We supply joinery shops, woodworking schools and tool dealers, and we want our own hand plane for the last pass on a board.
Users will sharpen and reset it many times a week, often in an unheated shop.

1. Volume: 8,000 a year.
2. Works cost: no more than 60 dollars, packed.
3. Sole 230 to 300 mm long and no wider than 80 mm.
4. The cutter is the standard 60 mm bench width, so that it fits the sharpening guides already in use.
5. Mass: no more than 2.5 kg.
6. It must leave a clean surface on softwood and on hardwood with reversing grain. The opening ahead of the edge must adjust from 1 mm or less to 2 mm or more; a screwdriver is acceptable for this.
7. Cutting depth is set by hand, from fully withdrawn to at least 0.3 mm below the sole. One turn of the control moves the cutter no more than 0.5 mm.
8. The edge can be squared to the sole by hand, at least 1° each way.
9. The cutter comes out and goes back without tools. Any clamp closes with less than 60 N at the finger.
10. Loads: 150 N forward push on the rear grip, 100 N press on the front grip, 150 N against the cutting edge, and 0.5 N m on the depth control at its stop.
11. At least 15 mm of the cutter can be sharpened away.
12. No rust after 12 months in its carton.
13. We have machining, presswork, grinding, welding and woodworking in house. Foundries, forges, plastic moulders, heat treaters, platers, and spring and fastener makers are within reach.

**Design reasoning**

**What the cut asks for**

x runs from the heel toward the toe, z up from the sole, and u up the bed that carries the cutter.

1. **Cutting geometry.** I bed the cutter at 45°, bevel down, with a separate chipbreaker on its face. The alternative is a bevel-up cutter on a bed of about 12°. In a 4 mm floor that bed ends in a wedge 4/tan 12° = 19 mm long, against 4 mm at 45°, and it leaves no chipbreaker to bend the shaving in reversing grain. The 25° bevel leaves 45 − 25 = 20° of clearance.

2. **Force on the cutter.** The 150 N on the edge has a part of 150 × cos 45° = 106 N up the bed. With friction of 0.15 on the bed alone, a clamp of 106/0.15 = 707 N would hold it. I set 550 N, and the depth mechanism takes the rest.

**A sole that is almost cut in two**

3. **Body.** The sole is 263 × 70 mm, which leaves 70 mm ahead of the mouth for the front grip. The mouth is 63 mm wide, so only 3.5 mm of floor remains on each side of it. The side walls therefore carry the bending: they are still more than 30 mm high beside the mouth, and rise to about 47 mm behind it. They are 3 mm thick at the floor and about 2.2 mm at the crest. Grinding leaves the sole with edges that can cut a hand, so they are chamfered 0.4 mm, at the ends as along the sides.

4. **Iron, and how much of it.** Grey iron suits the cost limit: it casts the walls, seats and bosses in one piece and grinds flat. Milling the same trough from steel plate would turn most of the plate into chips. The floor is 4 mm. At 6 mm it would add 263 × 70 × 2 mm³ × 0.0072 g/mm³ = 265 g, and use up nearly all the mass allowance.

**Opening and closing the mouth**

5. **Move the bed, not the toe.** A sliding toe plate would adjust the opening without disturbing the cutter. It needs a second close fit in the sole, ground flush, right under the front grip, and the cost limit rules it out. Instead the cutter lies on a cast iron frog that slides 1 mm each way. The cutter's face meets the sole 1.47 mm behind the front of the mouth, so the gap runs from 0.47 to 2.47 mm.

6. **Keeping the frog square.** It rests on one upper seat and two lower ones. A milled rib 5.92 mm wide runs in its 6 mm notch. Two screws clamp it through slots.

7. **A slanted adjusting screw.** A forked plate on the frog sits in the groove of a screw in the body. A level screw would lie only 2.5 mm above the rear grip's pad, less than the radius of its own tap drill. Slanted 20°, its axis passes 14.5 mm over the end of the pad.

**Half a millimetre a turn**

8. **Depth.** A screw of 1.058 mm pitch acting directly on the cutter would move it twice the permitted amount. I put a yoke between them. Its fork is 26.9 mm from the pivot and its lug 9.6 mm, so a turn gives 1.058 × 9.6/26.9 = 0.38 mm. The brass wheel is 32 mm across. Its stud has a left-hand thread, so turning clockwise, seen from the rear grip, feeds the cutter.

9. **Squaring the edge.** A lever riveted to the frog carries a disc in the cutter's slot. The disc moves 2.5 mm, less 0.1 mm of play, 104 mm above the point near the mouth about which the cutter turns: 1.3° each way.

**Out for sharpening, back at the same force**

10. **Clamp.** A wedge needs a mallet. A thumbscrew needs no tool, but its force is set anew each time. I use a lever cap with a cam: the cap hooks under a fixed screw by a keyhole, and the cam passes its high point by 0.08 mm and rests on a flat. The screw's height sets the force once. With the screw at u = 61, the nose at 7 and the cam at 119.5, the nose takes 550 × 58.5/112.5 = 286 N and the cam 264 N. The cap is ductile iron. Forcing the cam shut on a screw set far too tight can crack a grey iron cap, and the break can cut the thumb; ductile iron bends first. It costs somewhat more, and is stiffer: about 170 GPa against 110. I estimate 30 N at the finger with grey iron, so even if all of that grew with the stiffness, it would be 30 × 170/110 = 46 N.

11. **Cutter and chipbreaker.** The cutter is O1 tool steel, 60 × 2 mm, hardened and ground. The chipbreaker is 2 mm C45, with its lip set 0.4 to 3 mm behind the edge. The cutter's slot can slide down about 22 mm before its end meets the lateral lever's rivet, and that is the sharpening allowance.

**Two hands on the wood**

12. **Grips.** Both are lacquered beech, 25 mm thick at the rear and 40 mm across at the front. Moulded grips would need two moulds for 8,000 sets a year; routing and turning need none. A steel rod with a sunk brass nut clamps each grip, so a screwdriver replaces it. A 150 N push 67 mm above the pad pulls the rear rod, which leans 27°, with about 150 × 67/(71.5 × cos 27°) = 158 N, or 13 MPa on its 12 mm² thread core.

**Making**

- Body, frog, lever cap: sand-cast, the first two in grey iron and the cap in ductile iron, then milled and drilled; the body and the frog are also tapped. This asks for draft, fillets and stock on the seats. The body's sole and sides are ground, then the sole's edges are chamfered all round.
- Yoke and cam lever: investment-cast steel, because the yoke's tines are only 3.5 mm thick; pivots reamed.
- Chipbreaker, lateral lever, disc, adjusting plate, leaf spring: blanked, and bent where needed, with holes kept clear of the bends.
- Cutter: blanked, hardened, then ground.
- Wheel and barrel nuts: turned from brass bar.
- Screws, stud, rods, pins: cold-heading steel.
- Bought: M6 washers and 3 mm rivets.
- Against rust: paint inside the body and on the frog, nickel on the cap and cam, black finish on most small steel parts, oil on bare metal.

**Assembly**

1. Rivet the disc to the lateral lever, and the lever to the frog.
2. Screw the adjusting plate to the frog. Pin the yoke, hang the wheel in its fork, and drive the stud through the wheel into the frog with thread-locking compound.
3. Fit the adjusting screw, rods, grips, nuts and toe screw to the body.
4. Lower the frog over the rib with its plate in the screw's groove; add washers and screws.
5. Rivet the leaf spring to the cap and pin the cam.
6. Screw the chipbreaker to the cutter and lay the pair over the lug and disc.
7. Lay the cap on 11 mm up the bed, slide it down, fit and set its screw, and close the cam.

**Check against the brief**

- Volume: met; every process above suits 8,000 a year.
- Works cost: not costed; bought parts, castings, our own hours and packing must be added up against 60 dollars before release. Grey iron, stampings and the single sliding frog serve it.
- Sole: met, 263 × 70 mm.
- Cutter width: met, 60 mm.
- Mass: met; 2.17 kg nominal, and I estimate up to a tenth more, 2.4 kg.
- Mouth: met, 0.47 to 2.47 mm. Surface quality in reversing grain: to be tested.
- Depth: met, 0.38 mm a turn. With the lip closest to the edge, the cutter still reaches about 0.6 mm below the sole; with the lip furthest back, it still withdraws about 0.2 mm inside.
- Squaring: met, 1.3° each way.
- Removal without tools: met for the cutter with its chipbreaker; parting the two for sharpening takes a screwdriver, and whether that will do is still to be asked of the buyer. Cam force: estimated at no more than 46 N, to be tested.
- Front grip: met; 100 N on the knob's neck gives 0.3 MPa, and beech bears about 7 MPa even across the grain.
- Rear grip: the push adds at most 13 MPa to the rod's preload, and soft C10C yields at about 200 MPa; the nut's tightening torque must be set to keep the sum below that. The wood is to be tested.
- Edge load: to be tested. At friction of 0.15, the frog needs 500 N from each of its screws.
- Depth control at its stop: met where the wheel meets the frog, as 0.5 N m twists the stud's core to 13 MPa, and its steel yields in shear only above 100 MPa. At full feed the yoke and the thread-locking compound take the load: to be tested.
- Sharpening: met, about 22 mm.
- Rust: to be tested.
- Frequent resetting in an unheated shop: wear isn't shown; the chipbreaker's thread, the cam and the leaf spring need a cycling test in the cold.

Trade-offs I accept:

- The chipbreaker screw has only about 2.5 turns of thread.
- Reversing the depth wheel takes up about 1½ turns of play.
- The slant makes the frog move 1.13 mm per turn of its screw, not the 1.06 mm pitch.
- The mouth can be reset only with the cutter out.
- The yoke and cam pins have little lead-in.

design.py (build123d, millimetres) builds the pieces and their assembly, and ends with product, the parts list, where each made piece names the folder of its shop programs. Its other words: bodies: what moves as one, the first standing still; joins: how the copies of a body hold; joints: a tree, each at 0 in the pose drawn; after: joints that move first; holds_by: the pair that keeps a setting, or hand, or load; lifted: off the floor for this move; stops: copies that meet at the end of a range; loops: pins that close a linkage; followers: pushed along until they touch; order: each copy with the way it comes from, and how far; show: about six seconds of the product at work; comes_out: pulls right out; along: threaded on before the wire is fixed; pushed: stays until it is moved on; limbs: a latch, tab or flap that bends as part of its piece; carries: the load of its use; yearly: how many are made in a year; spec: the ratings, loads, sizes and flows of such a product; turn: leaves its place by turning. Part 1 of 2:

FILE: design.py
"""Cast iron smoothing plane, size 4 1/2. The heel is at x = 0 and the toe points to +x.

What lies on the frog is drawn in bed coordinates: u up the bed from the sole, y across, n out of the bed.
"""
from math import asin, cos, degrees, radians, sin, tan

from build123d import *


# Threads of this pattern: major diameter, pitch
FIXING, PLATE_THREAD = (5.56, 1.27), (5.56, 1.058)  # 7/32-20 and 7/32-24 Whitworth
MOUTH_THREAD, FINE = (6.35, 1.058), (7.14, 1.058)  # 1/4-24 and 9/32-24 Unified; left-hand on the stud, in the wheel and in the frog
BREAKER_THREAD = (7.94, 1.411)  # 5/16-18 BSW
PIN_D, PIN_SINK, PIVOT_HOLE = 3, 4, 3.1  # solid pins, peened into countersinks at both ends
RIVET_D, RIVET_HOLE, RIVET_HEAD = 3, 3.1, (5.25, 1.8)
EDGE_BREAK, TIP, PLAY = 0.4, 0.6, 0.1

# Body
LENGTH, WIDTH, FLOOR, WALL, DRAFT, ROOT_R = 263, 70, 4, 3, 1.5, 3
HEEL_X, HEEL_R, TOE_R, TAB_R = 8, 57, 66, 14
WALL_TOP = [(6, 7.5), (24, 11.5), (58, 14.5), (92, 22), (124, 37), (153, 47.5), (180, 40.5), (207, 24), (235, 13.5), (250, 10), (265, 6)]
PAD_END, PAD_W, PAD_Z = 90, 27, 13
PAD_HOLLOW = 38, 58, 15
KNOB_X, KNOB_BOSS_D, KNOB_Z, KNOB_RING_D, KNOB_RING_Z = 234.5, 32, 7, 28, 8
BED_X, BED_ANGLE = 189, 45
MOUTH_FRONT, MOUTH_L, MOUTH_W, MOUTH_R = 193.3, 6, 63, 1.5
MOUTH_BACK, MOUTH_SLOPE = -0.75, 7  # its sloping back lines up with the bed when the frog is right back
RIB_X, RIB_T, RIB_Z = 202, 5, 18  # cross rib
SPINE_T, SPINE_Z, SPINE_END, GUIDE_PLAY = 9.5, 15, 181.5, 0.08  # lengthwise rib, milled to guide the frog's notch
SEAT_X, SEAT_Z, SEAT_W, LUG_W, LUG_GAP = 146, 21, 12, 12, 4.5  # upper frog seat
FOOT_X, FOOT_W, FOOT_Z, FOOT_R = (153.5, 193), 61, 2.5, 8  # lower frog seats, milled into the floor
FROG_SCREW_Y, FROG_TRAVEL = 15, 1
ADJUSTER_X, ADJUSTER_Z = 123, 15.5
ADJUSTER_LEAN = 20  # so that drill, tap and screwdriver pass over the tote's pad
SPIGOT_D, SPIGOT_Z, SPIGOT_TOP = 12, 17, 4.5  # spigots that take the rods

# Grips: outlines are corners, and the radii at them
TOTE_T, TOTE_ROUND, TOTE_EDGE_R, TOE_SCREW_X, TOE_FLAT_X, TOE_SEAT_Z = 25, 12, 1.5, 75, 54, 24.5
TOTE_BACK = [(3.5, 4), (-3.5, 43), (47, 105), (18.5, 123), (15.5, 138)], [60, 15, 13]
TOTE_FRONT = [(99, 131), (63, 69), (21, 22.5), (88.5, 26.5), (88.5, 4)], [80, 12, 13]
TOTE_TOP = [(12, 128), (50, 117), (84, 90)]
KNOB = [(13.5, 0), (15, 5), (9, 20), (20, 40), (20, 66.5), (0, 66.5)], [7, 17, 25, 19.5]
NUT_D, NUT_HOLE, TOTE_NUT, KNOB_NUT = 11, 11.5, 91, 48.5
NUT_H, NUT_GRIP, ROD_THREAD, ROD_HOLE, ROD_X, ROD_LEAN = 16, 8, 12, 7, 17, 27
TOTE_ROD, KNOB_ROD = (-4, TOTE_NUT + NUT_GRIP - 1), (8.5, KNOB_Z + KNOB_NUT + NUT_GRIP - 1)  # each rod's ends
TOTE_SOCKET_D, KNOB_SOCKET_D, KNOB_SOCKET = 17, 13, 11

# Frog
FROG_W, FROG_T, FROG_TOP, FROG_TOP_W, FROG_SHOULDER, FROG_BACK = 58, 4.5, 133, 24, 118, 135
BOSS_X, BOSS_W, BOSS_Z = 119, 18, 53
BACKING, BACKING_W = [(66, -3), (66, -8), (96, -8), (101, -3)], 28  # behind the pocket
EARS, EARS_W, EAR_R, RIB_EDGE_R = [(97, -3), (100, -12.5), (115.5, -12), (120, -5.5), (132, -5.5), (132.5, -3)], 16, 5, 1.5
FROG_TOE, FROG_HEEL, FROG_KNEE = 4, (173, 5), (160, 18)  # the bed runs down almost to the iron's bevel
WELL_Z, WELL_W, WELL_X, SLOT_W, NOTCH_W, NOTCH_Z = 27, 15, 145, 6, 6, 16  # screw wells and rib notch
POCKET, POCKET_DEPTH = (70, 93, 20), 4  # for the chipbreaker screw: from, to, width
RECESS, RECESS_DEPTH = (110, 140, 16), 1.9  # for the lateral lever
YOKE_SLOT = 88, 115, 6.4
PLATE_T, PLATE_W, PLATE_L, PLATE_HEAD, PLATE_SPAN, FORK_FLARE = 2.5, 14, 25, 6, 15, 1
ADJUSTER_D, ADJUSTER_HEAD, ADJUSTER_COLLAR, ADJUSTER_L, NECK_D = 10, 4, 2, 15, 5

# Depth adjustment
STUD_Z, STUD_L, WHEEL_X, WHEEL_D, RIM, WHEEL_HOLLOW, BAND_GROOVE = 44.5, 25.5, 92, 32, 8.5, (29, 6), (0.9, 31)
STUD_END, HUB_D, WHEEL_L, GROOVE, WHEEL_TRAVEL = 10, 16, 21, (12.5, 6.5, 11), (-6.2, 6)  # groove: start, width, root
YOKE_U, YOKE_N, YOKE_W, YOKE_HUB_D, LUG_D, LUG_ARM, LUG_TOP = 108, -7, 6, 9, 4.8, 9.6, 10.9
TINE_T, TINE_END_D, FORK_GAP, ARCH_RISE = 3.5, 6.3, 11.6, 4

# Iron and chipbreaker
IRON_W, IRON_T = 60, 2  # the standard 2 3/8 inch bench plane iron
IRON_TOP, IRON_TOP_W, IRON_TAPER, CROWN = 187, 38, 145, 2
BREAKER_T, BREAKER_TOP, BREAKER_TOP_W, BREAKER_TAPER = 2, 138, 36, 105
BEVEL, IRON_SLOT, IRON_EYE_D = 25, (42, 148, 11), 17.5
CREST_U, CREST_N, ARCH_R, NOSE_ANGLE, RAMP_ANGLE = 7, 6.5, 6, 50, 14  # arched nose
LIP_RELIEF, LIP_SET = 10, 3  # degrees: the lip is undercut, and sprung onto the iron, so that only its front edge bears
BREAKER_SCREW_U, COLLAR_H, CLEARANCE_HOLE, WINDOW = 80, 1.6, (58, 64, 12), (5.2, 13)

# Lateral lever
LEVER_U, LEVER_T, LEVER_W, LEVER_TIP_W, THUMB_U, THUMB_R, THUMB_DROP, LEVER_BEND_R = 128, 1.5, 12, 6, 49, 10, 7, 2.25
LEVER_EYE, DISC_ARM, DISC_D, DISC_T, SINK_D = 11, 9, 10.8, 2, 4.8
SUNK_HEAD, DISC_SINK = (5.2, 75), (5.4, 80)  # across and angle: a DIN 661 3 mm rivet's head, and the coined sink in which it lies flush

# Lever cap and cam
CAP_SCREW_U, CAP_TOP, CAP_TOP_W, CAP_UNDER, CAP_FACE, CAP_CORNER_R, CAP_EDGE_R = 61, 126, 22, 7.5, 15.5, 2, 1.2
CAP_NECK = [(60, 30), (92, 12.5)]
CAP_NOSE_U = CREST_U - 3  # past the chipbreaker's crest by 2 of feed and 1 of casting scatter, so the flat bears at every depth
CAP_ARCH = [(56, CAP_FACE), (13, 10.2), (CAP_NOSE_U, 7.7)]  # the face thins to a nose that stays behind the rising shaving
CAP_PAD, CAP_HOLLOW, CAP_WALL = [(CAP_NOSE_U, 5), (12, 5), (20, CAP_UNDER)], (22, 41, 18, 14), 4  # the nose as cast; two hollows in the back: from, to, width, y
CAP_SEAT_D, CAP_SEAT_ANGLE = 9.2, 20  # a shallow cone centres the screw's head, so the iron can't drag the cap off it
KEYHOLE_RUN, KEYHOLE_D, KEYHOLE_W, FORK_U = 11, 12, 7.6, 109
CAM_U, CAM_N, CAM_W, CAM_PIN_L, FORK_W, THUMB_W, THUMB = 119.5, 11.5, 8, 22.3, 8.3, 16, (9, 27, 36)
CAM_BACK = [(0, 4.8), (10, 5.8), (20, 6), (28.5, 3.5), (34.5, -1.5), (37, -5.5)]
CAM_BELLY = [(35, -6.5), (31.5, -3), (23, 0.5), (14, 0.5), (7.5, -3)]
CAM_FLAT, CAM_NOSE_R, CAM_OPEN = (-0.8, 3.5), 3, 118.5  # the lobe stands 0.08 beyond the flat, and the cap springs that far as it passes
LEAF_T, LEAF_W, LEAF_R, LEAF_RIVET_U, LEAF_STEPS, RIVET_SINK = 0.5, 10, 4, 92, (87, 97, 118, 125), 1.8
LEAF_N, LEAF_RECESS_W = 8.1, 10.3  # the recess that keeps the leaf straight

# Screws: thread, length, head diameter, height of the head's rim, height of its crown, slope of its underside
FROG_SCREW = FIXING, 18, 10, 3.5, 0.5
TOE_SCREW = FIXING, 18, 9, 0.8, 2.8
PLATE_SCREW = PLATE_THREAD, 11, 9, 2.5, 0.5
CAP_SCREW = FINE, 25, 10.5, 2.2, 1.2, CAP_SEAT_ANGLE
BREAKER_SCREW = BREAKER_THREAD, 6, 16, 3.2, 0.3
DRIVER_SLOT = 1.2, 1.8
WASHER = 6.4, 12, 1.6  # ISO 7089 M6, under the frog screws

UP, DOWN = (Align.CENTER, Align.CENTER, Align.MIN), (Align.CENTER, Align.CENTER, Align.MAX)
BED = Plane(Pos(BED_X, 0, 0) * Rot(0, BED_ANGLE, 0) * Rot(0, 0, 180))
ROD = Plane(Pos(ROD_X, 0, PAD_Z) * Rot(0, ROD_LEAN, 0))
PLATE = Plane(Pos(ADJUSTER_X, 0, ADJUSTER_Z) * Rot(0, ADJUSTER_LEAN - 90, 0))  # the adjusting plate's seat, on the adjusting screw's axis


def on_bed(u, n):
    return BED.from_local_coords((u, 0, n))


def side(u, n):
    """A point of the bed as (x, z)."""
    return on_bed(u, n).X, on_bed(u, n).Z


def rearward(x, z):
    """A place on the middle plane, with its z toward the heel."""
    return Pos(x, 0, z) * Rot(0, -90, 0)


def mirrored(*half):
    """The corners on the -y side, and their images across x."""
    return [(x, -y, r) for x, y, r in half] + [(x, y, r) for x, y, r in half[::-1] if y]


def blade_corners(start, taper, top, top_w):
    """Parallel sides, then a taper to a crowned top."""
    return mirrored((start, IRON_W / 2, 0), (taper, IRON_W / 2, 20), (top - CROWN, top_w / 2, 2), (top + 1, 0, 80))


def arch_line():
    """Corners of the chipbreaker's middle line: lip, crest, foot of the ramp, top."""
    r, nose, ramp, flat = ARCH_R + BREAKER_T / 2, radians(NOSE_ANGLE), radians(RAMP_ANGLE), IRON_T + BREAKER_T / 2
    reach, lean = r / cos((nose + ramp) / 2), (nose - ramp) / 2
    u, n = CREST_U - reach * sin(lean), CREST_N - BREAKER_T - ARCH_R + reach * cos(lean)
    lip = IRON_T - BREAKER_T / 2 * cos(nose) - 0.2
    return [(u - (n - lip) / tan(nose), lip), (u, n), (u + (n - flat) / tan(ramp), flat), (BREAKER_TOP, flat)]


EDGE_U, PACK, BREAKER_LINE = -IRON_T / tan(radians(BED_ANGLE)), IRON_T + BREAKER_T, arch_line()
LEAF_LINE = list(zip(LEAF_STEPS, 2 * [LEAF_N - LEAF_T / 2] + 2 * [PACK + LEAF_T / 2]))
LIP_U = BREAKER_LINE[0][0] + (IRON_T - BREAKER_LINE[0][1]) / tan(radians(NOSE_ANGLE)) - BREAKER_T / 2 / sin(radians(NOSE_ANGLE))
CAM_DROP = CAM_N - PACK - LEAF_T
CAP_SEAT = CAP_FACE - (CAP_SEAT_D - FINE[0]) / 2 * tan(radians(CAP_SEAT_ANGLE))
PIVOT = on_bed(YOKE_U, YOKE_N)
FORK_X, FORK_Z = WHEEL_X + GROOVE[0] + GROOVE[1] / 2 - PIVOT.X, STUD_Z - PIVOT.Z
SPIGOTS = (KNOB_X, KNOB_RING_Z, SPIGOT_Z), (ROD.offset(SPIGOT_TOP).origin.X, PAD_Z, SPIGOT_Z + 3.5)
SLOT_RUN = FROG_TRAVEL - (SLOT_W - FIXING[0]) / 2
LEVER_GRIP, LEAF_GRIP = LEVER_T - RECESS_DEPTH - EARS[4][1], CAP_FACE - RIVET_SINK - LEAF_N + LEAF_T
WHEEL_GROOVES = [(k * (RIM + BAND_GROOVE[0]) / 3 - BAND_GROOVE[0], *BAND_GROOVE) for k in (1, 2)] + [GROOVE]
LEVER = mirrored((-DISC_ARM, LEVER_EYE / 2 - 0.1, 0), (0, LEVER_W / 2, 0), (THUMB_U - THUMB_R, LEVER_TIP_W / 2, 0), (THUMB_U + THUMB_R, LEVER_TIP_W / 2, 0))
NECK_L = PLATE_T + 2 * PLAY
ADJUSTER = [(MOUTH_THREAD[0] / 2 - TIP, -ADJUSTER_L), (MOUTH_THREAD[0] / 2, TIP - ADJUSTER_L), (MOUTH_THREAD[0] / 2, -ADJUSTER_COLLAR),  # shank
            (ADJUSTER_D / 2, -ADJUSTER_COLLAR), (ADJUSTER_D / 2, 0), (NECK_D / 2, 0), (NECK_D / 2, NECK_L),  # collar and neck
            (ADJUSTER_D / 2, NECK_L), (ADJUSTER_D / 2, NECK_L + ADJUSTER_HEAD - EDGE_BREAK), (ADJUSTER_D / 2 - EDGE_BREAK, NECK_L + ADJUSTER_HEAD)]  # head
STUD = [(FINE[0] / 2 - TIP, -STUD_END), (FINE[0] / 2, TIP - STUD_END), (FINE[0] / 2, STUD_L - 1), (FINE[0] / 2 - 1, STUD_L)]
FORK_MOUTH = mirrored((PLATE_HEAD - PLATE_L - FORK_FLARE, NECK_D / 2 + 1.5 * FORK_FLARE, 0), (PLATE_HEAD - PLATE_L + 2 * FORK_FLARE, NECK_D / 2 + 0.25, 0),
                      (NECK_D / 2 + 1 - PLATE_SPAN, NECK_D / 2 + 0.25, NECK_D / 2))

# Blind tapped holes: thread, mouth, and how far the screw enters
BODY_TAPS = {
    "tote rod": (FIXING, ROD.offset(SPIGOT_TOP).location, SPIGOT_TOP - TOTE_ROD[0]),
    "knob rod": (FIXING, Pos(KNOB_X, 0, SPIGOT_Z), SPIGOT_Z - KNOB_ROD[0]),
    "toe screw": (FIXING, Pos(TOE_SCREW_X, 0, PAD_Z), PAD_Z - TOE_SEAT_Z + TOE_SCREW[1]),
    **{name: (FIXING, Pos(SEAT_X, y, SEAT_Z), SEAT_Z - WELL_Z - WASHER[2] + FROG_SCREW[1]) for name, y in (("right frog screw", -FROG_SCREW_Y), ("left frog screw", FROG_SCREW_Y))},
    "adjusting screw": (MOUTH_THREAD, PLATE.offset(-LUG_GAP).location, ADJUSTER_L + FROG_TRAVEL + 2 * PLAY - LUG_GAP),
}
FROG_TAPS = {
    "cap screw": (FINE, BED.location * Pos(CAP_SCREW_U, 0, 0), CAP_SCREW[1] - CAP_SEAT),
    "stud": (FINE, rearward(BOSS_X, STUD_Z), STUD_END),
    "plate screw": (PLATE_THREAD, PLATE.location * Pos(PLATE_SPAN, 0, 0), PLATE_SCREW[1] - PLATE_T),
}
NUT_TAP = FIXING, Rot(180, 0, 0), NUT_GRIP


def slot(start, end, width, y=0, mode=Mode.ADD):
    """A round-ended slot between two centres."""
    with Locations(((start + end) / 2, y)):
        SlotCenterToCenter(end - start, width, mode=mode)


def outline(corners, mode=Mode.ADD):
    """A face from (x, y, radius) corners."""
    with BuildLine() as rim:
        FilletPolyline([c[:2] for c in corners], radius=[c[2] for c in corners], close=True)
    make_face(rim.edges(), mode=mode)


def tap_sizes(thread, grip):
    """Tap drill, depth of the thread and depth of the drilling, for a screw that enters by grip."""
    d, pitch = thread
    return round(d - pitch, 1), round(grip + 1.5 * pitch + 0.1, 1), round(grip + 3 * pitch + 0.2, 1)


def tapped(thread, mouth, grip):
    """A blind tapped hole along the mouth's -z."""
    core, threaded, drilled = tap_sizes(thread, grip)
    with Locations(mouth):
        Hole(thread[0] / 2, threaded)
        Hole(core / 2, drilled)


def pin_hole(length):
    """A hole along z, countersunk at both ends."""
    for turn in (0, 180):
        with Locations(Rot(turn, 0, 0) * Pos(0, 0, length / 2 + EDGE_BREAK)):
            CounterSinkHole(PIN_D / 2, PIN_SINK / 2 + EDGE_BREAK, length, counter_sink_angle=90)


def body_rib(start, end, top, width):
    """A drafted lengthwise rib on the floor; start and end are each an x on the floor, and the lean of that end."""
    with BuildPart() as rib:
        with BuildSketch(Plane.XZ):
            Polygon((start[0], FLOOR), (end[0], FLOOR), *[(x + (top - FLOOR) * tan(radians(lean)), top) for x, lean in (end, start)], align=None)
        extrude(amount=width, both=True)
        with BuildSketch(Plane.XY.offset(FLOOR)):
            Rectangle(2 * LENGTH, width)
        extrude(amount=top, taper=DRAFT, mode=Mode.INTERSECT)
    return rib.part


def body_casting(stock=0):
    """The body before its holes and mouth; stock stands on the faces that are machined."""
    floor = Plane.XY.offset(FLOOR)
    with BuildPart() as casting:
        with BuildSketch(Plane.XZ):  # side wall
            with BuildLine():
                top = Spline(WALL_TOP)
                Polyline(top @ 1, ((top @ 1).X, -stock), (-PAD_W, -stock), (-PAD_W, (top @ 0).Y), top @ 0)
            make_face()
        extrude(amount=WIDTH / 2 + 2 * stock, both=True)
        with BuildSketch(Plane.YZ) as trough:
            with Locations((0, FLOOR)):
                Trapezoid(WIDTH - 2 * WALL, 50, 91, align=(Align.CENTER, Align.MIN))
            fillet(trough.vertices().group_by(Axis.Y)[0], ROOT_R)
        extrude(amount=2 * LENGTH, both=True, mode=Mode.SUBTRACT)
        with BuildSketch(floor):  # tote pad
            slot(0, PAD_END - PAD_W / 2, PAD_W + 0.5)
            slot(*PAD_HOLLOW, mode=Mode.SUBTRACT)
        extrude(amount=PAD_Z + stock - FLOOR, taper=DRAFT)
        with BuildSketch(floor):  # upper frog seat
            with Locations((SEAT_X, 0)):
                SlotCenterToCenter(2 * FROG_SCREW_Y, SEAT_W, rotation=90)
        extrude(amount=SEAT_Z + stock - FLOOR, taper=DRAFT)
        lug = PLATE.offset(-LUG_GAP).origin
        add(body_rib((lug.X - (lug.Z - FLOOR) * tan(radians(ADJUSTER_LEAN)), ADJUSTER_LEAN), (SEAT_X, 0), SEAT_Z + stock, LUG_W))  # the adjusting screw's lug
        add(body_rib((SEAT_X, 0), (SPINE_END, -BED_ANGLE), SPINE_Z, SPINE_T))  # lengthwise rib
        with BuildSketch(floor):  # knob boss
            with Locations((KNOB_X, 0)):
                Circle(KNOB_BOSS_D / 2)
        extrude(amount=KNOB_RING_Z + stock - FLOOR, taper=DRAFT)
        fillet([e for f in casting.faces().filter_by(floor) if abs(f.center().Z - FLOOR) < 0.01 for w in f.inner_wires() or f.wires() for e in w.edges()], 2.5)
        with BuildSketch(Plane.XZ) as rib:  # cross rib
            with Locations((RIB_X, FLOOR)):
                Trapezoid(RIB_T, RIB_Z - FLOOR, 90 - DRAFT, align=(Align.CENTER, Align.MIN))
                Rectangle(RIB_T + 6, 1, align=(Align.CENTER, Align.MAX))
            fillet(rib.vertices().filter_by_position(Axis.X, RIB_X - RIB_T, RIB_X + RIB_T), 2)
        extrude(amount=(WIDTH - WALL) / 2, both=True)
        for x, z, top in SPIGOTS:
            with BuildSketch(Plane.XY.offset(z)):
                with Locations((x, 0)):
                    Circle(SPIGOT_D / 2 + stock)
            extrude(amount=top + stock - z, taper=DRAFT if stock else 0)
        with BuildSketch(Plane.XY.offset(-stock)):  # plan
            with Locations((HEEL_X + HEEL_R, 0)):
                Circle(HEEL_R)
                Rectangle(LENGTH - TOE_R - HEEL_R - HEEL_X, 2 * TOE_R, align=(Align.MIN, Align.CENTER))
            with Locations((LENGTH - TOE_R, 0)):
                Circle(TOE_R)
            Rectangle(3 * LENGTH, WIDTH + 2 + 2 * stock, mode=Mode.INTERSECT)
            with Locations((TAB_R, 0)):
                Circle(TAB_R)
        extrude(amount=55, taper=1, mode=Mode.INTERSECT)
    return casting.part


def end_chamfers():
    """What the chamfer takes off the sole's edge at the heel and at the toe."""
    with BuildPart() as waste:
        with Locations((0, 0, 0), (LENGTH, 0, 0)):
            Box(60, 2 * WIDTH, 2)
        for x, r in ((TAB_R, TAB_R), (HEEL_X + HEEL_R, HEEL_R), (LENGTH - TOE_R, TOE_R)):
            with Locations((x, 0, 0)):
                Cone(r - EDGE_BREAK - 1, r - EDGE_BREAK + 1, 2, mode=Mode.SUBTRACT)
    return waste.part

def make_body():
    with BuildPart() as body:
        add(body_casting())
        sides = body.faces().filter_by(Axis.Y).group_by(SortBy.AREA)[-1]
        chamfer(sides.edges(), EDGE_BREAK)
        add(end_chamfers(), mode=Mode.SUBTRACT)
        with BuildSketch(Plane.XY.offset(FOOT_Z)):  # lower frog seats, and between them the flanks of the rib
            with Locations((FOOT_X[0], (NOTCH_W - GUIDE_PLAY) / 2)):
                RectangleRounded(FOOT_X[1] - FOOT_X[0], (FOOT_W - NOTCH_W + GUIDE_PLAY) / 2, FOOT_R, align=Align.MIN)
            mirror(about=Plane.XZ)
        extrude(amount=SPINE_Z, mode=Mode.SUBTRACT)
        with BuildSketch(Plane.XY.offset(KNOB_Z)):  # the knob's foot sits inside a ring
            with Locations((KNOB_X, 0)):
                Circle(KNOB_RING_D / 2)
                Circle(SPIGOT_D / 2, mode=Mode.SUBTRACT)
        extrude(amount=KNOB_RING_Z - KNOB_Z, mode=Mode.SUBTRACT)
        with BuildSketch():  # mouth
            with Locations((MOUTH_FRONT, 0)):
                RectangleRounded(MOUTH_L, MOUTH_W, MOUTH_R, align=(Align.MAX, Align.CENTER))
        extrude(amount=FLOOR + ROOT_R, mode=Mode.SUBTRACT)
        with BuildSketch(Plane(on_bed(0, MOUTH_BACK + MOUTH_R), x_dir=(0, 1, 0), z_dir=BED.x_dir)):
            SlotOverall(MOUTH_W, 2 * MOUTH_R)
        extrude(amount=MOUTH_SLOPE, mode=Mode.SUBTRACT)
        with Locations(ROD.offset(SPIGOT_TOP)):
            Cylinder(SPIGOT_D / 2 + 1, 10, align=UP, mode=Mode.SUBTRACT)
        for hole in BODY_TAPS.values():
            tapped(*hole)
    return body.part


def frog_rib(corners, width, edge_r=0, radius=0):
    """A drafted rib on the frog's back; edge_r rounds its edges, and radius its two outermost corners."""
    with BuildPart() as rib:
        with BuildSketch(Plane.XZ) as profile:
            Polygon(corners, align=None)
            if radius:
                fillet(profile.vertices().sort_by(Axis((0, 0, 0), (1, 1, 0)))[:2], radius)
        extrude(amount=width, both=True)
        with BuildSketch(BED):
            Rectangle(3 * FROG_TOP, width + 0.5)
        extrude(amount=-40, taper=DRAFT, mode=Mode.INTERSECT)
        if edge_r:
            fillet([e for e in rib.edges() if abs(e.center().Y) > 1 and BED.to_local_coords(e.center()).Z < -FROG_T], edge_r)
    return rib.part

def frog_casting(stock=0):
    """The frog before its pockets and holes; it leaves the sand along n."""
    with BuildPart() as casting:
        with BuildSketch(Plane.XZ):
            with BuildLine():
                foot, seat = FOOT_Z - stock, SEAT_Z - stock
                back = FilletPolyline((FROG_BACK, seat), (FROG_BACK, BED_X - FROG_BACK - FROG_T * 2**0.5), side(FROG_TOP + 5, -FROG_T), radius=20)
                Polyline(back @ 1, side(FROG_TOP + 5, stock), side(foot * 2**0.5 - stock, stock), (FROG_HEEL[0], foot), FROG_HEEL, FROG_KNEE, (FROG_KNEE[0], seat), back @ 0)
            make_face()
        extrude(amount=FROG_W, both=True)
        with BuildSketch(BED.offset(stock)):
            outline(mirrored((FROG_TOE, FROG_W / 2, 2), (FROG_SHOULDER, FROG_W / 2, 4), (FROG_TOP, FROG_TOP_W / 2, 4)))
        extrude(amount=-40, taper=DRAFT, mode=Mode.INTERSECT)
        boss = (BOSS_X - stock, seat), (FROG_BACK + 1, seat), (FROG_BACK + 1, BOSS_Z - 3), (BOSS_X + 5, BOSS_Z + 6.5), (BOSS_X - stock, BOSS_Z - stock)
        add(frog_rib(boss, BOSS_W))
        with Locations(PLATE * Pos(PLATE_SPAN + PLATE_HEAD + PLAY - stock, 0, stock)):  # the plate's seat; its shoulder keeps the plate from turning
            Box(2 * PLATE_L, 2 * BOSS_W, PLATE_L, align=(Align.MAX, Align.CENTER, Align.MIN), mode=Mode.SUBTRACT)
        add(frog_rib([side(*p) for p in BACKING], BACKING_W, RIB_EDGE_R))
        add(frog_rib([side(*p) for p in EARS], EARS_W, RIB_EDGE_R, EAR_R))
    return casting.part


def make_frog():
    with BuildPart() as frog:
        add(frog_casting())
        for y in (FROG_SCREW_Y, -FROG_SCREW_Y):  # screw wells and slots
            with BuildSketch(Plane.XY.offset(WELL_Z)):
                slot(WELL_X, BED_X, WELL_W, y)
            extrude(amount=30, mode=Mode.SUBTRACT)
            with BuildSketch(Plane.XY.offset(SEAT_Z)):
                slot(SEAT_X - SLOT_RUN, SEAT_X + SLOT_RUN, SLOT_W, y)
            extrude(amount=WELL_Z - SEAT_Z, mode=Mode.SUBTRACT)
        with Locations((BED_X, 0, NOTCH_Z)):
            Box(2 * (BED_X - FROG_KNEE[0]), NOTCH_W, NOTCH_Z, align=DOWN, mode=Mode.SUBTRACT)
        for (start, end, width), depth in ((POCKET, POCKET_DEPTH), (RECESS, RECESS_DEPTH), (YOKE_SLOT, 16)):
            with BuildSketch(BED):
                slot(start + width / 2, end - width / 2, width)
            extrude(amount=-depth, mode=Mode.SUBTRACT)
        with BuildSketch(BED):
            with Locations((RECESS[0], 0)):
                RectangleRounded(RECESS[1] - RECESS[0], RECESS[2], 5, align=(Align.MIN, Align.CENTER))
        extrude(amount=-RECESS_DEPTH, mode=Mode.SUBTRACT)
        with Locations(BED * Pos(LEVER_U, 0, 0)):
            Hole(RIVET_HOLE / 2, 10)
        with Locations(Pos(PIVOT) * Rot(90, 0, 0)):
            pin_hole(EARS_W)
        for hole in FROG_TAPS.values():
            tapped(*hole)
    return frog.part


def tote_sides():
    """The tote's back and front, drawn past its top and foot."""
    with BuildSketch() as sides:
        with BuildLine():
            back = FilletPolyline(TOTE_BACK[0], radius=TOTE_BACK[1])
            front = FilletPolyline(TOTE_FRONT[0], radius=TOTE_FRONT[1])
            Line(back @ 1, front @ 0)
            Line(front @ 1, back @ 0)
        make_face()
    return sides.sketch


def tote_ends():
    """What lies between the tote's arched top and its foot."""
    with BuildSketch() as ends:
        with BuildLine():
            top = ThreePointArc(TOTE_TOP)
            Polyline(top @ 1, (PAD_END, (top @ 1).Y), (PAD_END, PAD_Z), (0, PAD_Z), (0, (top @ 0).Y), top @ 0)
        make_face()
    return ends.sketch


def make_tote():
    with BuildPart() as tote:
        with BuildSketch(Plane.XZ):
            add(tote_sides())
        extrude(amount=TOTE_T / 2, both=True)
        rims = ShapeList(e for f in tote.faces().filter_by(Axis.Y) for e in f.edges())
        fillet(rims.sort_by(Axis.Z)[2:-2], TOTE_ROUND)
        with BuildSketch(Plane.XZ):
            add(tote_ends())
        extrude(amount=TOTE_T, both=True, mode=Mode.INTERSECT)
        fillet(tote.faces().sort_by(Axis((0, 0, 0), (1, 0, 2)))[-1].edges(), TOTE_EDGE_R)
        with Locations(ROD.offset(TOTE_NUT)):
            Cylinder(NUT_HOLE / 2, 2 * NUT_H, align=UP, mode=Mode.SUBTRACT)
            Cylinder(ROD_HOLE / 2, TOTE_NUT, align=DOWN, mode=Mode.SUBTRACT)
        with Locations(ROD.offset(SPIGOT_TOP + 1)):
            Cylinder(TOTE_SOCKET_D / 2, 15, align=DOWN, mode=Mode.SUBTRACT)
        with Locations((TOE_SCREW_X, 0, TOE_SEAT_Z)):
            Box(2 * (TOE_SCREW_X - TOE_FLAT_X), TOTE_T, 3, align=UP, mode=Mode.SUBTRACT)
            Hole(SLOT_W / 2, TOE_SEAT_Z)
    return tote.part


def make_knob():
    with BuildPart() as knob:
        with BuildSketch(Plane.XZ):
            with BuildLine():
                skin = FilletPolyline(KNOB[0], radius=KNOB[1])
                Polyline(skin @ 1, (0, 0), skin @ 0)
            make_face()
        revolve(axis=Axis.Z)
        Cylinder(KNOB_SOCKET_D / 2, KNOB_SOCKET, align=UP, mode=Mode.SUBTRACT)
        with Locations((0, 0, KNOB_NUT)):
            Cylinder(NUT_HOLE / 2, 2 * NUT_H, align=UP, mode=Mode.SUBTRACT)
            Hole(ROD_HOLE / 2)
    return knob.part


def make_iron():
    with BuildPart() as iron:
        with BuildSketch():
            outline(blade_corners(EDGE_U, IRON_TAPER, IRON_TOP, IRON_TOP_W))
            slot(*IRON_SLOT, mode=Mode.SUBTRACT)
            with Locations((IRON_SLOT[0], 0)):
                Circle(IRON_EYE_D / 2, mode=Mode.SUBTRACT)
        extrude(amount=IRON_T)
        with Locations(Pos(EDGE_U, 0, IRON_T) * Rot(0, BEVEL, 0)):
            Box(20, 2 * IRON_W, 5, align=DOWN, mode=Mode.SUBTRACT)
    return iron.part


def make_chipbreaker():
    with BuildPart() as breaker:
        with BuildSketch(Plane.XZ):
            with BuildLine():
                FilletPolyline(BREAKER_LINE, radius=ARCH_R + BREAKER_T / 2)
            trace(line_width=BREAKER_T)
        extrude(amount=IRON_W / 2, both=True)
        with BuildSketch(Plane.XY.offset(IRON_T)):
            outline(blade_corners(EDGE_U, BREAKER_TAPER, BREAKER_TOP, BREAKER_TOP_W))
            slot(*CLEARANCE_HOLE, mode=Mode.SUBTRACT)
            with Locations((YOKE_U, 0)):
                RectangleRounded(*WINDOW, 1, mode=Mode.SUBTRACT)
        extrude(amount=CREST_N, mode=Mode.INTERSECT)
        with Locations(Pos(LIP_U, 0, IRON_T) * Rot(0, -LIP_RELIEF, 0)):
            Box(2 * ARCH_R, 2 * IRON_W, BREAKER_T, align=DOWN, mode=Mode.SUBTRACT)
        with Locations((BREAKER_SCREW_U, 0, PACK)):  # drawn collar for 2.5 turns of thread; a whole diameter would not fit under the cap
            Cylinder((BREAKER_THREAD[0] + BREAKER_T) / 2, COLLAR_H, align=UP)
            Hole(BREAKER_THREAD[0] / 2)
    return breaker.part


def cap_side(drop=0):
    """The cap seen from the side; its face may be lowered by drop."""
    with BuildSketch() as profile:
        with BuildLine():
            face = Line((CAP_TOP + 1, CAP_FACE), CAP_ARCH[0])
            for point in CAP_ARCH[1:]:
                face = TangentArc(face @ 1, point, tangent=face % 1)
            Polyline(face @ 1, *CAP_PAD, (CAP_TOP + 1, CAP_UNDER), (CAP_TOP + 1, CAP_FACE))
        make_face()
    return Pos(0, -drop) * profile.sketch


def cap_hollows():
    start, end, width, y = CAP_HOLLOW
    with BuildPart() as hollows:
        for n, inset in ((CAP_UNDER, 0), (CAP_UNDER + CAP_WALL, 2)):
            with BuildSketch(Plane.XY.offset(n)):
                with Locations(((start + end) / 2, y)):
                    RectangleRounded(end - start - 2 * inset, width - 2 * inset, 6 - inset)
        loft()
        mirror(about=Plane.XZ)
        with BuildSketch(Plane.XZ):
            add(cap_side(CAP_WALL))
        extrude(amount=IRON_W, both=True, mode=Mode.INTERSECT)
    return hollows.part


def cap_casting():
    """The cap before its hollows and holes, with stock under its nose."""
    with BuildPart() as casting:
        with BuildSketch(Plane.XY.offset(CAP_PAD[0][1])) as plan:
            with BuildLine():
                Polyline((CAP_TOP, 0), (CAP_TOP, CAP_TOP_W / 2), CAP_NECK[1])
                TangentArc(CAP_NECK[::-1], tangent=Vector(CAP_NECK[1]) - Vector(CAP_TOP, CAP_TOP_W / 2))
                Polyline(CAP_NECK[0], (CAP_NOSE_U, IRON_W / 2), (CAP_NOSE_U, 0))
                mirror(about=Plane.XZ)
            make_face()
            fillet([v for v in plan.vertices() if abs(v.Y) > CAM_W and v.X != CAP_NECK[1][0]], CAP_CORNER_R)
        extrude(amount=CAP_FACE, dir=(0, 0, 1), taper=DRAFT)
        with BuildSketch(Plane.XZ):
            add(cap_side())
        extrude(amount=IRON_W, both=True, mode=Mode.INTERSECT)
        top = casting.faces().filter_by(lambda f: f.normal_at().Z > 0.8)
        fillet([e for f in top for e in f.edges() if sum(e in g.edges() for g in top) == 1], CAP_EDGE_R)
    return casting.part


def make_lever_cap():
    with BuildPart() as cap:
        add(cap_casting())
        add(cap_hollows(), mode=Mode.SUBTRACT)
        split(bisect_by=Plane.XY.offset(CREST_N))  # the nose's bearing strip
        with BuildSketch(Plane.XY.offset(CAP_UNDER)):  # keyhole and fork
            slot(CAP_SCREW_U - KEYHOLE_RUN, CAP_SCREW_U, KEYHOLE_W)
            with Locations((CAP_SCREW_U - KEYHOLE_RUN, 0)):
                Circle(KEYHOLE_D / 2)
            with Locations((FORK_U, 0)):
                RectangleRounded(30, FORK_W, 3, align=(Align.MIN, Align.CENTER))
        extrude(amount=10, mode=Mode.SUBTRACT)
        with BuildSketch(Plane.XY.offset(CAP_UNDER)):
            slot(LEAF_STEPS[0], FORK_U, LEAF_RECESS_W)
        extrude(amount=LEAF_N - CAP_UNDER, mode=Mode.SUBTRACT)
        with Locations((CAP_SCREW_U, 0, CAP_FACE)):
            CounterSinkHole(FINE[0] / 2, CAP_SEAT_D / 2, counter_sink_angle=180 - 2 * CAP_SEAT_ANGLE)
        with Locations((LEAF_RIVET_U, 0, CAP_FACE)):
            CounterBoreHole(RIVET_HOLE / 2, RIVET_D, RIVET_SINK)
        with Locations(Pos(CAM_U, 0, CAM_N) * Rot(90, 0, 0)):
            pin_hole(CAM_PIN_L)
    return cap.part


def cam_casting():
    """Its pivot is the origin; shut, it has passed its lobe and rests on a flat."""
    with BuildPart() as casting:
        with BuildSketch(Plane.XZ):
            with BuildLine():
                back = Spline(CAM_BACK, tangents=((1, 0), (1, -2)))
                belly = Spline(*CAM_BELLY, (CAM_FLAT[1], -CAM_DROP))
                Line(back @ 1, belly @ 0)
                flat = Line(belly @ 1, (CAM_FLAT[0], -CAM_DROP))
                lobe = JernArc(flat @ 1, flat % 1, CAM_NOSE_R, -60)
                heel = Spline(lobe @ 1, (-CAM_BACK[0][1], 0), tangents=(lobe % 1, (0, 1)))
                TangentArc(heel @ 1, back @ 0, tangent=heel % 1)
            make_face()
        extrude(amount=THUMB_W, both=True)
        with BuildSketch():
            with BuildLine():
                root = Polyline((-10, 0), (-10, CAM_W / 2), (THUMB[0], CAM_W / 2))
                Spline(root @ 1, (THUMB[1], THUMB_W / 2), (THUMB[2], 0), tangents=((1, 0), (0, -1)))
                mirror(about=Plane.XZ)
            make_face()
        extrude(amount=10, both=True, mode=Mode.INTERSECT)
    return casting.part


def make_cam_lever():
    with BuildPart() as cam:
        add(cam_casting())
        with Locations(Rot(90, 0, 0)):
            Hole(PIVOT_HOLE / 2)
    return cam.part


def make_leaf_spring():
    with BuildPart() as leaf:
        with BuildSketch(Plane.XZ):
            with BuildLine():
                FilletPolyline(LEAF_LINE, radius=LEAF_R + LEAF_T / 2)
            trace(line_width=LEAF_T)
        extrude(amount=LEAF_W / 2, both=True)
        with Locations((LEAF_RIVET_U, 0, LEAF_N)):
            Hole(RIVET_HOLE / 2)
    return leaf.part


def yoke_casting():
    """A lug for the chipbreaker's window above the pivot, and a fork for the wheel's groove below it."""
    with BuildPart() as casting:
        with BuildSketch(Plane.XZ):
            Circle(YOKE_HUB_D / 2)
            with Locations(Rot(0, 0, 90 - BED_ANGLE)):  # lug
                Polygon((0, -YOKE_HUB_D / 2), (LUG_ARM - 1.5, 0.6 - LUG_D / 2), (LUG_ARM - 1.5, LUG_D / 2 - 0.6), (0, YOKE_HUB_D / 2), align=None)
                with Locations((LUG_ARM, 0)):
                    Circle(LUG_D / 2)
                with Locations((LUG_TOP, 0)):
                    Rectangle(LUG_D, LUG_D, align=(Align.MIN, Align.CENTER), mode=Mode.SUBTRACT)
            with Locations((FORK_X, FORK_Z + TINE_END_D)):  # stem
                Polygon((-TINE_T / 2, 0), (TINE_T / 2, 0), (YOKE_HUB_D / 2 - FORK_X, -FORK_Z - TINE_END_D), (-YOKE_HUB_D / 2 - FORK_X, -FORK_Z - TINE_END_D), align=None)
            with Locations((FORK_X, FORK_Z)):
                Circle(TINE_END_D / 2)
                Rectangle(TINE_T, -FORK_Z, align=(Align.CENTER, Align.MIN))
        extrude(amount=FORK_GAP, both=True)
        with BuildSketch(Plane.YZ):
            with Locations((0, FORK_Z + ARCH_RISE - 10)):
                SlotCenterToCenter(20, FORK_GAP + 2 * TINE_T, rotation=90)
            Rectangle(YOKE_W, 40)
            with Locations((0, FORK_Z + ARCH_RISE - 10)):
                SlotCenterToCenter(20, FORK_GAP, rotation=90, mode=Mode.SUBTRACT)
        extrude(amount=15, both=True, mode=Mode.INTERSECT)
    return casting.part


def make_yoke():
    with BuildPart() as yoke:
        add(yoke_casting())
        with Locations(Rot(90, 0, 0)):
            Hole(PIVOT_HOLE / 2)
    return yoke.part


def make_depth_wheel():
    """Along z from its back; the three bands are knurled."""
    with BuildPart() as wheel:
        Cylinder(WHEEL_D / 2, RIM, align=UP)
        Cylinder(HUB_D / 2, WHEEL_L, align=UP)
        chamfer(wheel.edges().filter_by(GeomType.CIRCLE).group_by(Axis.Z)[-1] + wheel.edges().filter_by(GeomType.CIRCLE).sort_by(SortBy.RADIUS)[-2:], EDGE_BREAK)
        for z, width, root in WHEEL_GROOVES:
            with BuildSketch(Plane.XY.offset(z)):
                Circle(WHEEL_D)
                Circle(root / 2, mode=Mode.SUBTRACT)
            extrude(amount=width, mode=Mode.SUBTRACT)
        Cylinder(WHEEL_HOLLOW[0] / 2, WHEEL_HOLLOW[1], align=UP, mode=Mode.SUBTRACT)
        Hole(FINE[0] / 2)
    return wheel.part


def turned(profile):
    """A round piece about z, from the (r, z) corners of its outline."""
    with BuildPart() as piece:
        with BuildSketch(Plane.XZ):
            Polygon((0, profile[0][1]), *profile, (0, profile[-1][1]), align=None)
        revolve(axis=Axis.Z)
    return piece.part


def slotted(blank):
    """The blank with a screwdriver slot in its top."""
    with BuildPart() as piece:
        add(blank)
        with Locations((0, 0, blank.bounding_box().max.Z)):
            Box(20, *DRIVER_SLOT, align=DOWN, mode=Mode.SUBTRACT)
    return piece.part


def screw(thread, length, head_d, rim, crown, slope=0):
    r, rise = thread[0] / 2, (head_d - thread[0]) / 2 * tan(radians(slope))
    with BuildPart() as blank:
        with BuildSketch(Plane.XZ):
            with BuildLine():
                shank = Polyline((0, rim + crown), (0, -length), (r - TIP, -length), (r, TIP - length), (r, 0), (head_d / 2, rise), (head_d / 2, rim))
                TangentArc(shank @ 0, shank @ 1, tangent=(1, 0))
            make_face()
        revolve(axis=Axis.Z)
    return slotted(blank.part)


def make_frog_screw():
    return screw(*FROG_SCREW)

def make_toe_screw():
    return screw(*TOE_SCREW)


def make_plate_screw():
    return screw(*PLATE_SCREW)


def make_cap_screw():
    return screw(*CAP_SCREW)


def make_chipbreaker_screw():
    return screw(*BREAKER_SCREW)


def make_adjusting_screw():
    return slotted(turned(ADJUSTER))


def make_depth_stud():
    # One left-hand thread from end to end, so the wheel tightens it at its stop
    return slotted(turned(STUD))


def make_barrel_nut():
    with BuildPart() as nut:
        Cylinder(NUT_D / 2, NUT_H, align=UP)
        chamfer(nut.edges().filter_by(GeomType.CIRCLE), EDGE_BREAK)
        tapped(*NUT_TAP)
    return slotted(nut.part)


def rod(start, end):
    with BuildPart() as piece:
        Cylinder(FIXING[0] / 2, end - start, align=UP)
        chamfer(piece.edges().filter_by(GeomType.CIRCLE), TIP)
    return piece.part


def make_tote_rod():
    return rod(*TOTE_ROD)


def make_knob_rod():
    return rod(*KNOB_ROD)

def make_adjusting_plate():
    """Its screw hole is the origin, and its fork points to -x."""
    with BuildPart() as plate:
        with BuildSketch():
            with Locations((PLATE_HEAD, 0)):
                RectangleRounded(PLATE_L, PLATE_W, 2, align=(Align.MAX, Align.CENTER))
            Circle(SLOT_W / 2, mode=Mode.SUBTRACT)
            outline(FORK_MOUTH, mode=Mode.SUBTRACT)
        extrude(amount=PLATE_T)
    return plate.part


def make_lateral_lever():
    """Its pivot is the origin."""
    with BuildPart() as lever:
        with BuildSketch():
            with Locations((-DISC_ARM, 0)):
                Circle(LEVER_EYE / 2)
            Polygon([c[:2] for c in LEVER], align=None)
        extrude(amount=LEVER_T)
        bend = Axis((0, -LEVER_TIP_W / 2, -LEVER_BEND_R), (1, 0, 0))
        with BuildSketch(Plane.XZ.offset(LEVER_TIP_W / 2)):
            with Locations((THUMB_U, LEVER_T / 2)):
                Rectangle(2 * THUMB_R, LEVER_T)
        revolve(axis=bend, revolution_arc=90)
        with BuildSketch(Plane.XZ.offset(LEVER_TIP_W / 2 + LEVER_BEND_R)):  # thumb tab
            with BuildLine():
                rim = SagittaArc((THUMB_U + THUMB_R, -LEVER_BEND_R), (THUMB_U - THUMB_R, -LEVER_BEND_R), THUMB_DROP)
                Line(rim @ 1, rim @ 0)
            make_face()
        extrude(amount=LEVER_T)
        Hole(RIVET_HOLE / 2)
        with Locations(Pos(-DISC_ARM, 0, 0) * Rot(180, 0, 0)):
            CounterSinkHole(RIVET_HOLE / 2, SINK_D / 2, counter_sink_angle=90)
    return lever.part


def make_lateral_disc():
    with BuildPart() as disc:
        Cylinder(DISC_D / 2, DISC_T, align=UP)
        with Locations((0, 0, DISC_T)):
            CounterSinkHole(RIVET_HOLE / 2, DISC_SINK[0] / 2, counter_sink_angle=DISC_SINK[1])
    return disc.part


def make_disc_rivet():
    """Its tail is peened into the lever and dressed flush."""
    head, top = (SUNK_HEAD[0] - RIVET_D) / 2 / tan(radians(SUNK_HEAD[1] / 2)), LEVER_T + DISC_T
    return turned([(SINK_D / 2, 0), (RIVET_D / 2, (SINK_D - RIVET_D) / 2), (RIVET_D / 2, top - head), (SUNK_HEAD[0] / 2, top)])


def rivet(grip):
    with BuildPart() as piece:
        with BuildSketch(Plane.XZ):
            with BuildLine():
                shank = Polyline((RIVET_HEAD[0] / 2, 0), (RIVET_D / 2, 0), (RIVET_D / 2, -grip), (RIVET_HEAD[0] / 2, -grip))
                axis = Line((0, RIVET_HEAD[1]), (0, -grip - RIVET_HEAD[1]))
                for end in (0, 1):
                    TangentArc(axis @ end, shank @ end, tangent=(1, 0))
            make_face()
        revolve(axis=Axis.Z)
    return piece.part


def make_lever_rivet():
    return rivet(LEVER_GRIP)


def make_spring_rivet():
    return rivet(LEAF_GRIP)


def pin(length):
    sink = (PIN_SINK - PIN_D) / 2
    return turned([(PIN_SINK / 2, 0), (PIN_D / 2, sink), (PIN_D / 2, length - sink), (PIN_SINK / 2, length)])


def make_yoke_pin():
    return pin(EARS_W)


def make_cam_pin():
    return pin(CAM_PIN_L)


def make_washer():
    with BuildPart() as washer:
        Cylinder(WASHER[1] / 2, WASHER[2], align=UP)
        Hole(WASHER[0] / 2)
    return washer.part


if __name__ == "__main__":
    bed, nut, washer, frog_screw = BED.location, make_barrel_nut(), make_washer(), make_frog_screw()
    assembly = Compound(children=[
        Location() * make_body(),  # Body-1
        Location() * make_frog(),  # Frog-1
        Location() * make_tote(),  # Tote-1
        Pos(KNOB_X, 0, KNOB_Z) * make_knob(),  # Knob-1
        ROD.offset(TOTE_ROD[0]).location * make_tote_rod(),  # Tote rod-1
        Pos(KNOB_X, 0, KNOB_ROD[0]) * make_knob_rod(),  # Knob rod-1
        ROD.offset(TOTE_NUT).location * nut,  # Barrel nut-1
        Pos(KNOB_X, 0, KNOB_Z + KNOB_NUT) * nut,  # Barrel nut-2
        Pos(TOE_SCREW_X, 0, TOE_SEAT_Z) * Rot(0, 0, 60) * make_toe_screw(),  # Toe screw-1
        *[Pos(SEAT_X, y, WELL_Z) * washer for y in (-FROG_SCREW_Y, FROG_SCREW_Y)],  # Washer
        *[Pos(SEAT_X, y, WELL_Z + WASHER[2]) * frog_screw for y in (-FROG_SCREW_Y, FROG_SCREW_Y)],  # Frog screw
        PLATE.location * Pos(PLATE_SPAN, 0, 0) * make_adjusting_plate(),  # Adjusting plate-1
        PLATE.location * Pos(PLATE_SPAN, 0, PLATE_T) * make_plate_screw(),  # Plate screw-1
        PLATE.offset(-PLAY).location * make_adjusting_screw(),  # Adjusting screw-1
        rearward(BOSS_X, STUD_Z) * make_depth_stud(),  # Depth stud-1
        Pos(WHEEL_X, 0, STUD_Z) * Rot(0, 90, 0) * make_depth_wheel(),  # Depth wheel-1
        Pos(PIVOT) * make_yoke(),  # Yoke-1
        Pos(PIVOT) * Rot(90, 0, 0) * Pos(0, 0, -EARS_W / 2) * make_yoke_pin(),  # Yoke pin-1
        bed * Pos(LEVER_U, 0, -RECESS_DEPTH) * make_lateral_lever(),  # Lateral lever-1
        bed * Pos(LEVER_U, 0, LEVER_T - RECESS_DEPTH) * make_lever_rivet(),  # Lever rivet-1
        bed * Pos(LEVER_U - DISC_ARM, 0, LEVER_T - RECESS_DEPTH) * make_lateral_disc(),  # Lateral disc-1
        bed * Pos(LEVER_U - DISC_ARM, 0, -RECESS_DEPTH) * make_disc_rivet(),  # Disc rivet-1
        bed * make_iron(),  # Iron-1
        bed * make_chipbreaker(),  # Chipbreaker-1
        bed * Pos(BREAKER_SCREW_U, 0, 0) * Rot(180, 0, 0) * make_chipbreaker_screw(),  # Chipbreaker screw-1
        bed * Pos(CAP_SCREW_U, 0, CAP_SEAT) * make_cap_screw(),  # Cap screw-1
        bed * make_lever_cap(),  # Lever cap-1
        bed * make_leaf_spring(),  # Leaf spring-1
        bed * Pos(LEAF_RIVET_U, 0, CAP_FACE - RIVET_SINK) * make_spring_rivet(),  # Spring rivet-1
        bed * Pos(CAM_U, 0, CAM_N) * make_cam_lever(),  # Cam lever-1
        bed * Pos(CAM_U, 0, CAM_N) * Rot(90, 0, 0) * Pos(0, 0, -CAM_PIN_L / 2) * make_cam_pin(),  # Cam pin-1
    ])

MADE = {
    "Body": ("cast iron", "grey steel"),  # bare on the sole and the sides only; the rest is painted
    "Frog": ("cast iron", "#16294a paint"),
    "Tote": ("beech", "walnut"),  # both grips take their colour from a tinted lacquer
    "Knob": ("beech", "walnut"),
    "Tote rod": ("cold-heading steel C10C", "blackened steel"),
    "Knob rod": ("cold-heading steel C10C", "blackened steel"),
    "Barrel nut": ("brass C360", "brass"),
    "Toe screw": ("cold-heading steel C10C", "nickel"),
    "Frog screw": ("cold-heading steel C10C", "blackened steel"),
    "Plate screw": ("cold-heading steel C10C", "blackened steel"),
    "Cap screw": ("cold-heading steel C10C", "nickel"),
    "Chipbreaker screw": ("cold-heading steel C10C", "blackened steel"),
    "Adjusting screw": ("cold-heading steel C10C", "blackened steel"),
    "Adjusting plate": ("steel C45", "blackened steel"),
    "Depth stud": ("cold-heading steel C10C", "blackened steel"),
    "Depth wheel": ("brass C360", "brass"),
    "Yoke": ("cast steel", "blackened steel"),  # investment-cast, for its slim tines
    "Lateral lever": ("steel C45", "blackened steel"),
    "Lateral disc": ("steel DC01", "blackened steel"),
    "Iron": ("tool steel O1", "steel"),
    "Chipbreaker": ("steel C45", "steel"),
    "Lever cap": ("ductile cast iron", "nickel"),  # bends before it cracks
    "Cam lever": ("cast steel", "nickel"),
    "Leaf spring": ("spring steel", "blackened steel"),
    "Yoke pin": ("cold-heading steel C10C", "steel"),
    "Cam pin": ("cold-heading steel C10C", "steel"),
}
pieces = {name: {"folder": name.lower().replace(" ", "_"), "material": material, "finish": finish} for name, (material, finish) in MADE.items()}
pieces |= {
    "Washer": {"bought": "ISO7089 M6"},
    "Lever rivet": {"bought": f"RIVET {RIVET_D}x{LEVER_GRIP:g}"},
    "Spring rivet": {"bought": f"RIVET {RIVET_D}x{LEAF_GRIP:g}"},
    "Disc rivet": {"bought": "countersunk rivet DIN 661 3x5", "material": "steel", "set": True},
}
pieces["Body"]["inside"] = "#16294a paint"
pieces["Leaf spring"]["flexible"] = True
pieces["Yoke pin"]["set"] = pieces["Cam pin"]["set"] = True


def thread(size, place, length, male=False):
    """A thread that runs from a place along its -z."""
    return {"male": male, "d": size[0], "pitch": size[1], "from": list(place.position), "to": list((place * Pos(0, 0, -length)).position)}


SCREWS = {"Frog screw": FROG_SCREW, "Toe screw": TOE_SCREW, "Plate screw": PLATE_SCREW, "Cap screw": CAP_SCREW,
          "Chipbreaker screw": BREAKER_SCREW, "Adjusting screw": (MOUTH_THREAD, ADJUSTER_L)}
for name, (size, length, *_) in SCREWS.items():
    pieces[name]["threads"] = [thread(size, Pos(), length, True)]
for name, (start, end) in {"Tote rod": TOTE_ROD, "Knob rod": KNOB_ROD}.items():
    pieces[name]["threads"] = [thread(FIXING, Pos(0, 0, z), ROD_THREAD, True) for z in (ROD_THREAD, end - start)]
for name, holes in {"Body": BODY_TAPS.values(), "Frog": FROG_TAPS.values(), "Barrel nut": [NUT_TAP]}.items():
    pieces[name]["threads"] = [thread(size, place, tap_sizes(size, grip)[1]) for size, place, grip in holes]
# The stud's thread, and the wheel's and the frog's for it, are left-hand, and are cut so; this list has no hand
pieces["Depth stud"]["threads"] = [thread(FINE, Pos(0, 0, STUD_L), STUD_L + STUD_END, True)]
pieces["Depth wheel"]["threads"] = [thread(FINE, Pos(0, 0, WHEEL_L), WHEEL_L - WHEEL_HOLLOW[1])]
pieces["Chipbreaker"]["threads"] = [thread(BREAKER_THREAD, Pos(BREAKER_SCREW_U, 0, PACK + COLLAR_H), BREAKER_T + COLLAR_H)]

U, N, LEAN, BACK, ABOVE, ACROSS = list(BED.x_dir), list(BED.z_dir), list(ROD.z_dir), [-1, 0, 0], [0, 0, 1], [0, 1, 0]
UNDER, ASLANT = list(-BED.z_dir), list(PLATE.z_dir)
WHEEL_TURNS = [-360 * mm / FINE[1] for mm in WHEEL_TRAVEL[::-1]]
MOUTH_TURN = 360 * (FROG_TRAVEL * cos(radians(ADJUSTER_LEAN)) + PLAY) / MOUTH_THREAD[1]
CAP_DIP = 1.05  # with the cam open, until the leaf lies on the chipbreaker; 0.5 frees the screw's head
SWING = degrees(asin((RECESS[2] - LEVER_EYE) / 2 / DISC_ARM))
IRON_TRAVEL = [POCKET[0] + BREAKER_SCREW[2] / 2 - BREAKER_SCREW_U, 2]
SETBACK = [-1.5, 1.1]  # the edge from 3 to 0.4 ahead of the chipbreaker's lip
SLACK, OPEN = {"right clamp": 90, "left clamp": 90}, {"cam": CAM_OPEN}
product = {
    "name": "Smoothing plane, size 4 1/2",
    "yearly": 8000,
    "pieces": pieces,
    "bodies": {
        "body": ["Body-1"],
        "right screw": ["Frog screw-1"],
        "left screw": ["Frog screw-2"],
        "adjuster": ["Adjusting screw-1"],
        "frog": ["Frog-1", "Adjusting plate-1", "Plate screw-1", "Depth stud-1", "Yoke pin-1", "Lever rivet-1"],
        "cap screw": ["Cap screw-1"],
        "cap": ["Lever cap-1", "Leaf spring-1", "Spring rivet-1", "Cam pin-1"],
        "wheel": ["Depth wheel-1"],
        "yoke": ["Yoke-1"],
        "breaker": ["Chipbreaker-1"],
        "breaker screw": ["Chipbreaker screw-1"],
        "blade": ["Iron-1"],
        "lever": ["Lateral lever-1", "Lateral disc-1", "Disc rivet-1"],
        "cam": ["Cam lever-1"],
    },
    "joins": [["Yoke pin-1", "Frog-1", "stake"], ["Cam pin-1", "Lever cap-1", "stake"], ["Disc rivet-1", "Lateral lever-1", "stake"], ["Disc rivet-1", "Lateral disc-1", "stake"],
              ["Depth stud-1", "Frog-1", "glue"]],  # thread-locking compound
    "joints": [
        # The frog screws are reached with the cap and the iron off. Like the chipbreaker screw, they come right out,
        # but only their slackening is given here
        *[{"name": f"{hand} clamp", "type": "screw", "on": "body", "moves": f"{hand} screw", "at": [SEAT_X, y, SEAT_Z], "axis": ABOVE, "pitch": FIXING[1], "range": [0, 90]}
          for hand, y in (("right", -FROG_SCREW_Y), ("left", FROG_SCREW_Y))],
        # A screwdriver reaches the adjusting screw beside the tote and under the wheel.
        {"name": "mouth", "type": "screw", "on": "body", "moves": "adjuster", "at": list(PLATE.origin), "axis": list(-PLATE.z_dir), "pitch": MOUTH_THREAD[1],
         "range": [-MOUTH_TURN, MOUTH_TURN], "after": SLACK},
        {"name": "frog", "type": "slide", "on": "body", "moves": "frog", "at": [SEAT_X, 0, SEAT_Z], "axis": [1, 0, 0],
         "range": [-FROG_TRAVEL, FROG_TRAVEL], "after": SLACK, "holds_by": ["Washer-1", "Frog-1"]},
        {"name": "depth", "type": "screw", "on": "frog", "moves": "wheel", "at": [BOSS_X, 0, STUD_Z], "axis": [1, 0, 0], "pitch": -FINE[1], "range": WHEEL_TURNS, "lifted": True},
        {"name": "yoke", "type": "hinge", "on": "frog", "moves": "yoke", "at": list(PIVOT), "axis": ACROSS, "range": [-13, 13.5]},
        # The chipbreaker rides on the iron, which floats on the bed; here the pair tilts about one point near the mouth
        {"name": "iron", "type": "turn-slide", "on": "frog", "moves": "breaker", "at": list(on_bed(15, 0)), "axis": U, "about": N,
         "range": {"slide": IRON_TRAVEL, "turn": [-1.4, 1.4]}, "holds_by": ["Lever cap-1", "Chipbreaker-1"], "lifted": True},
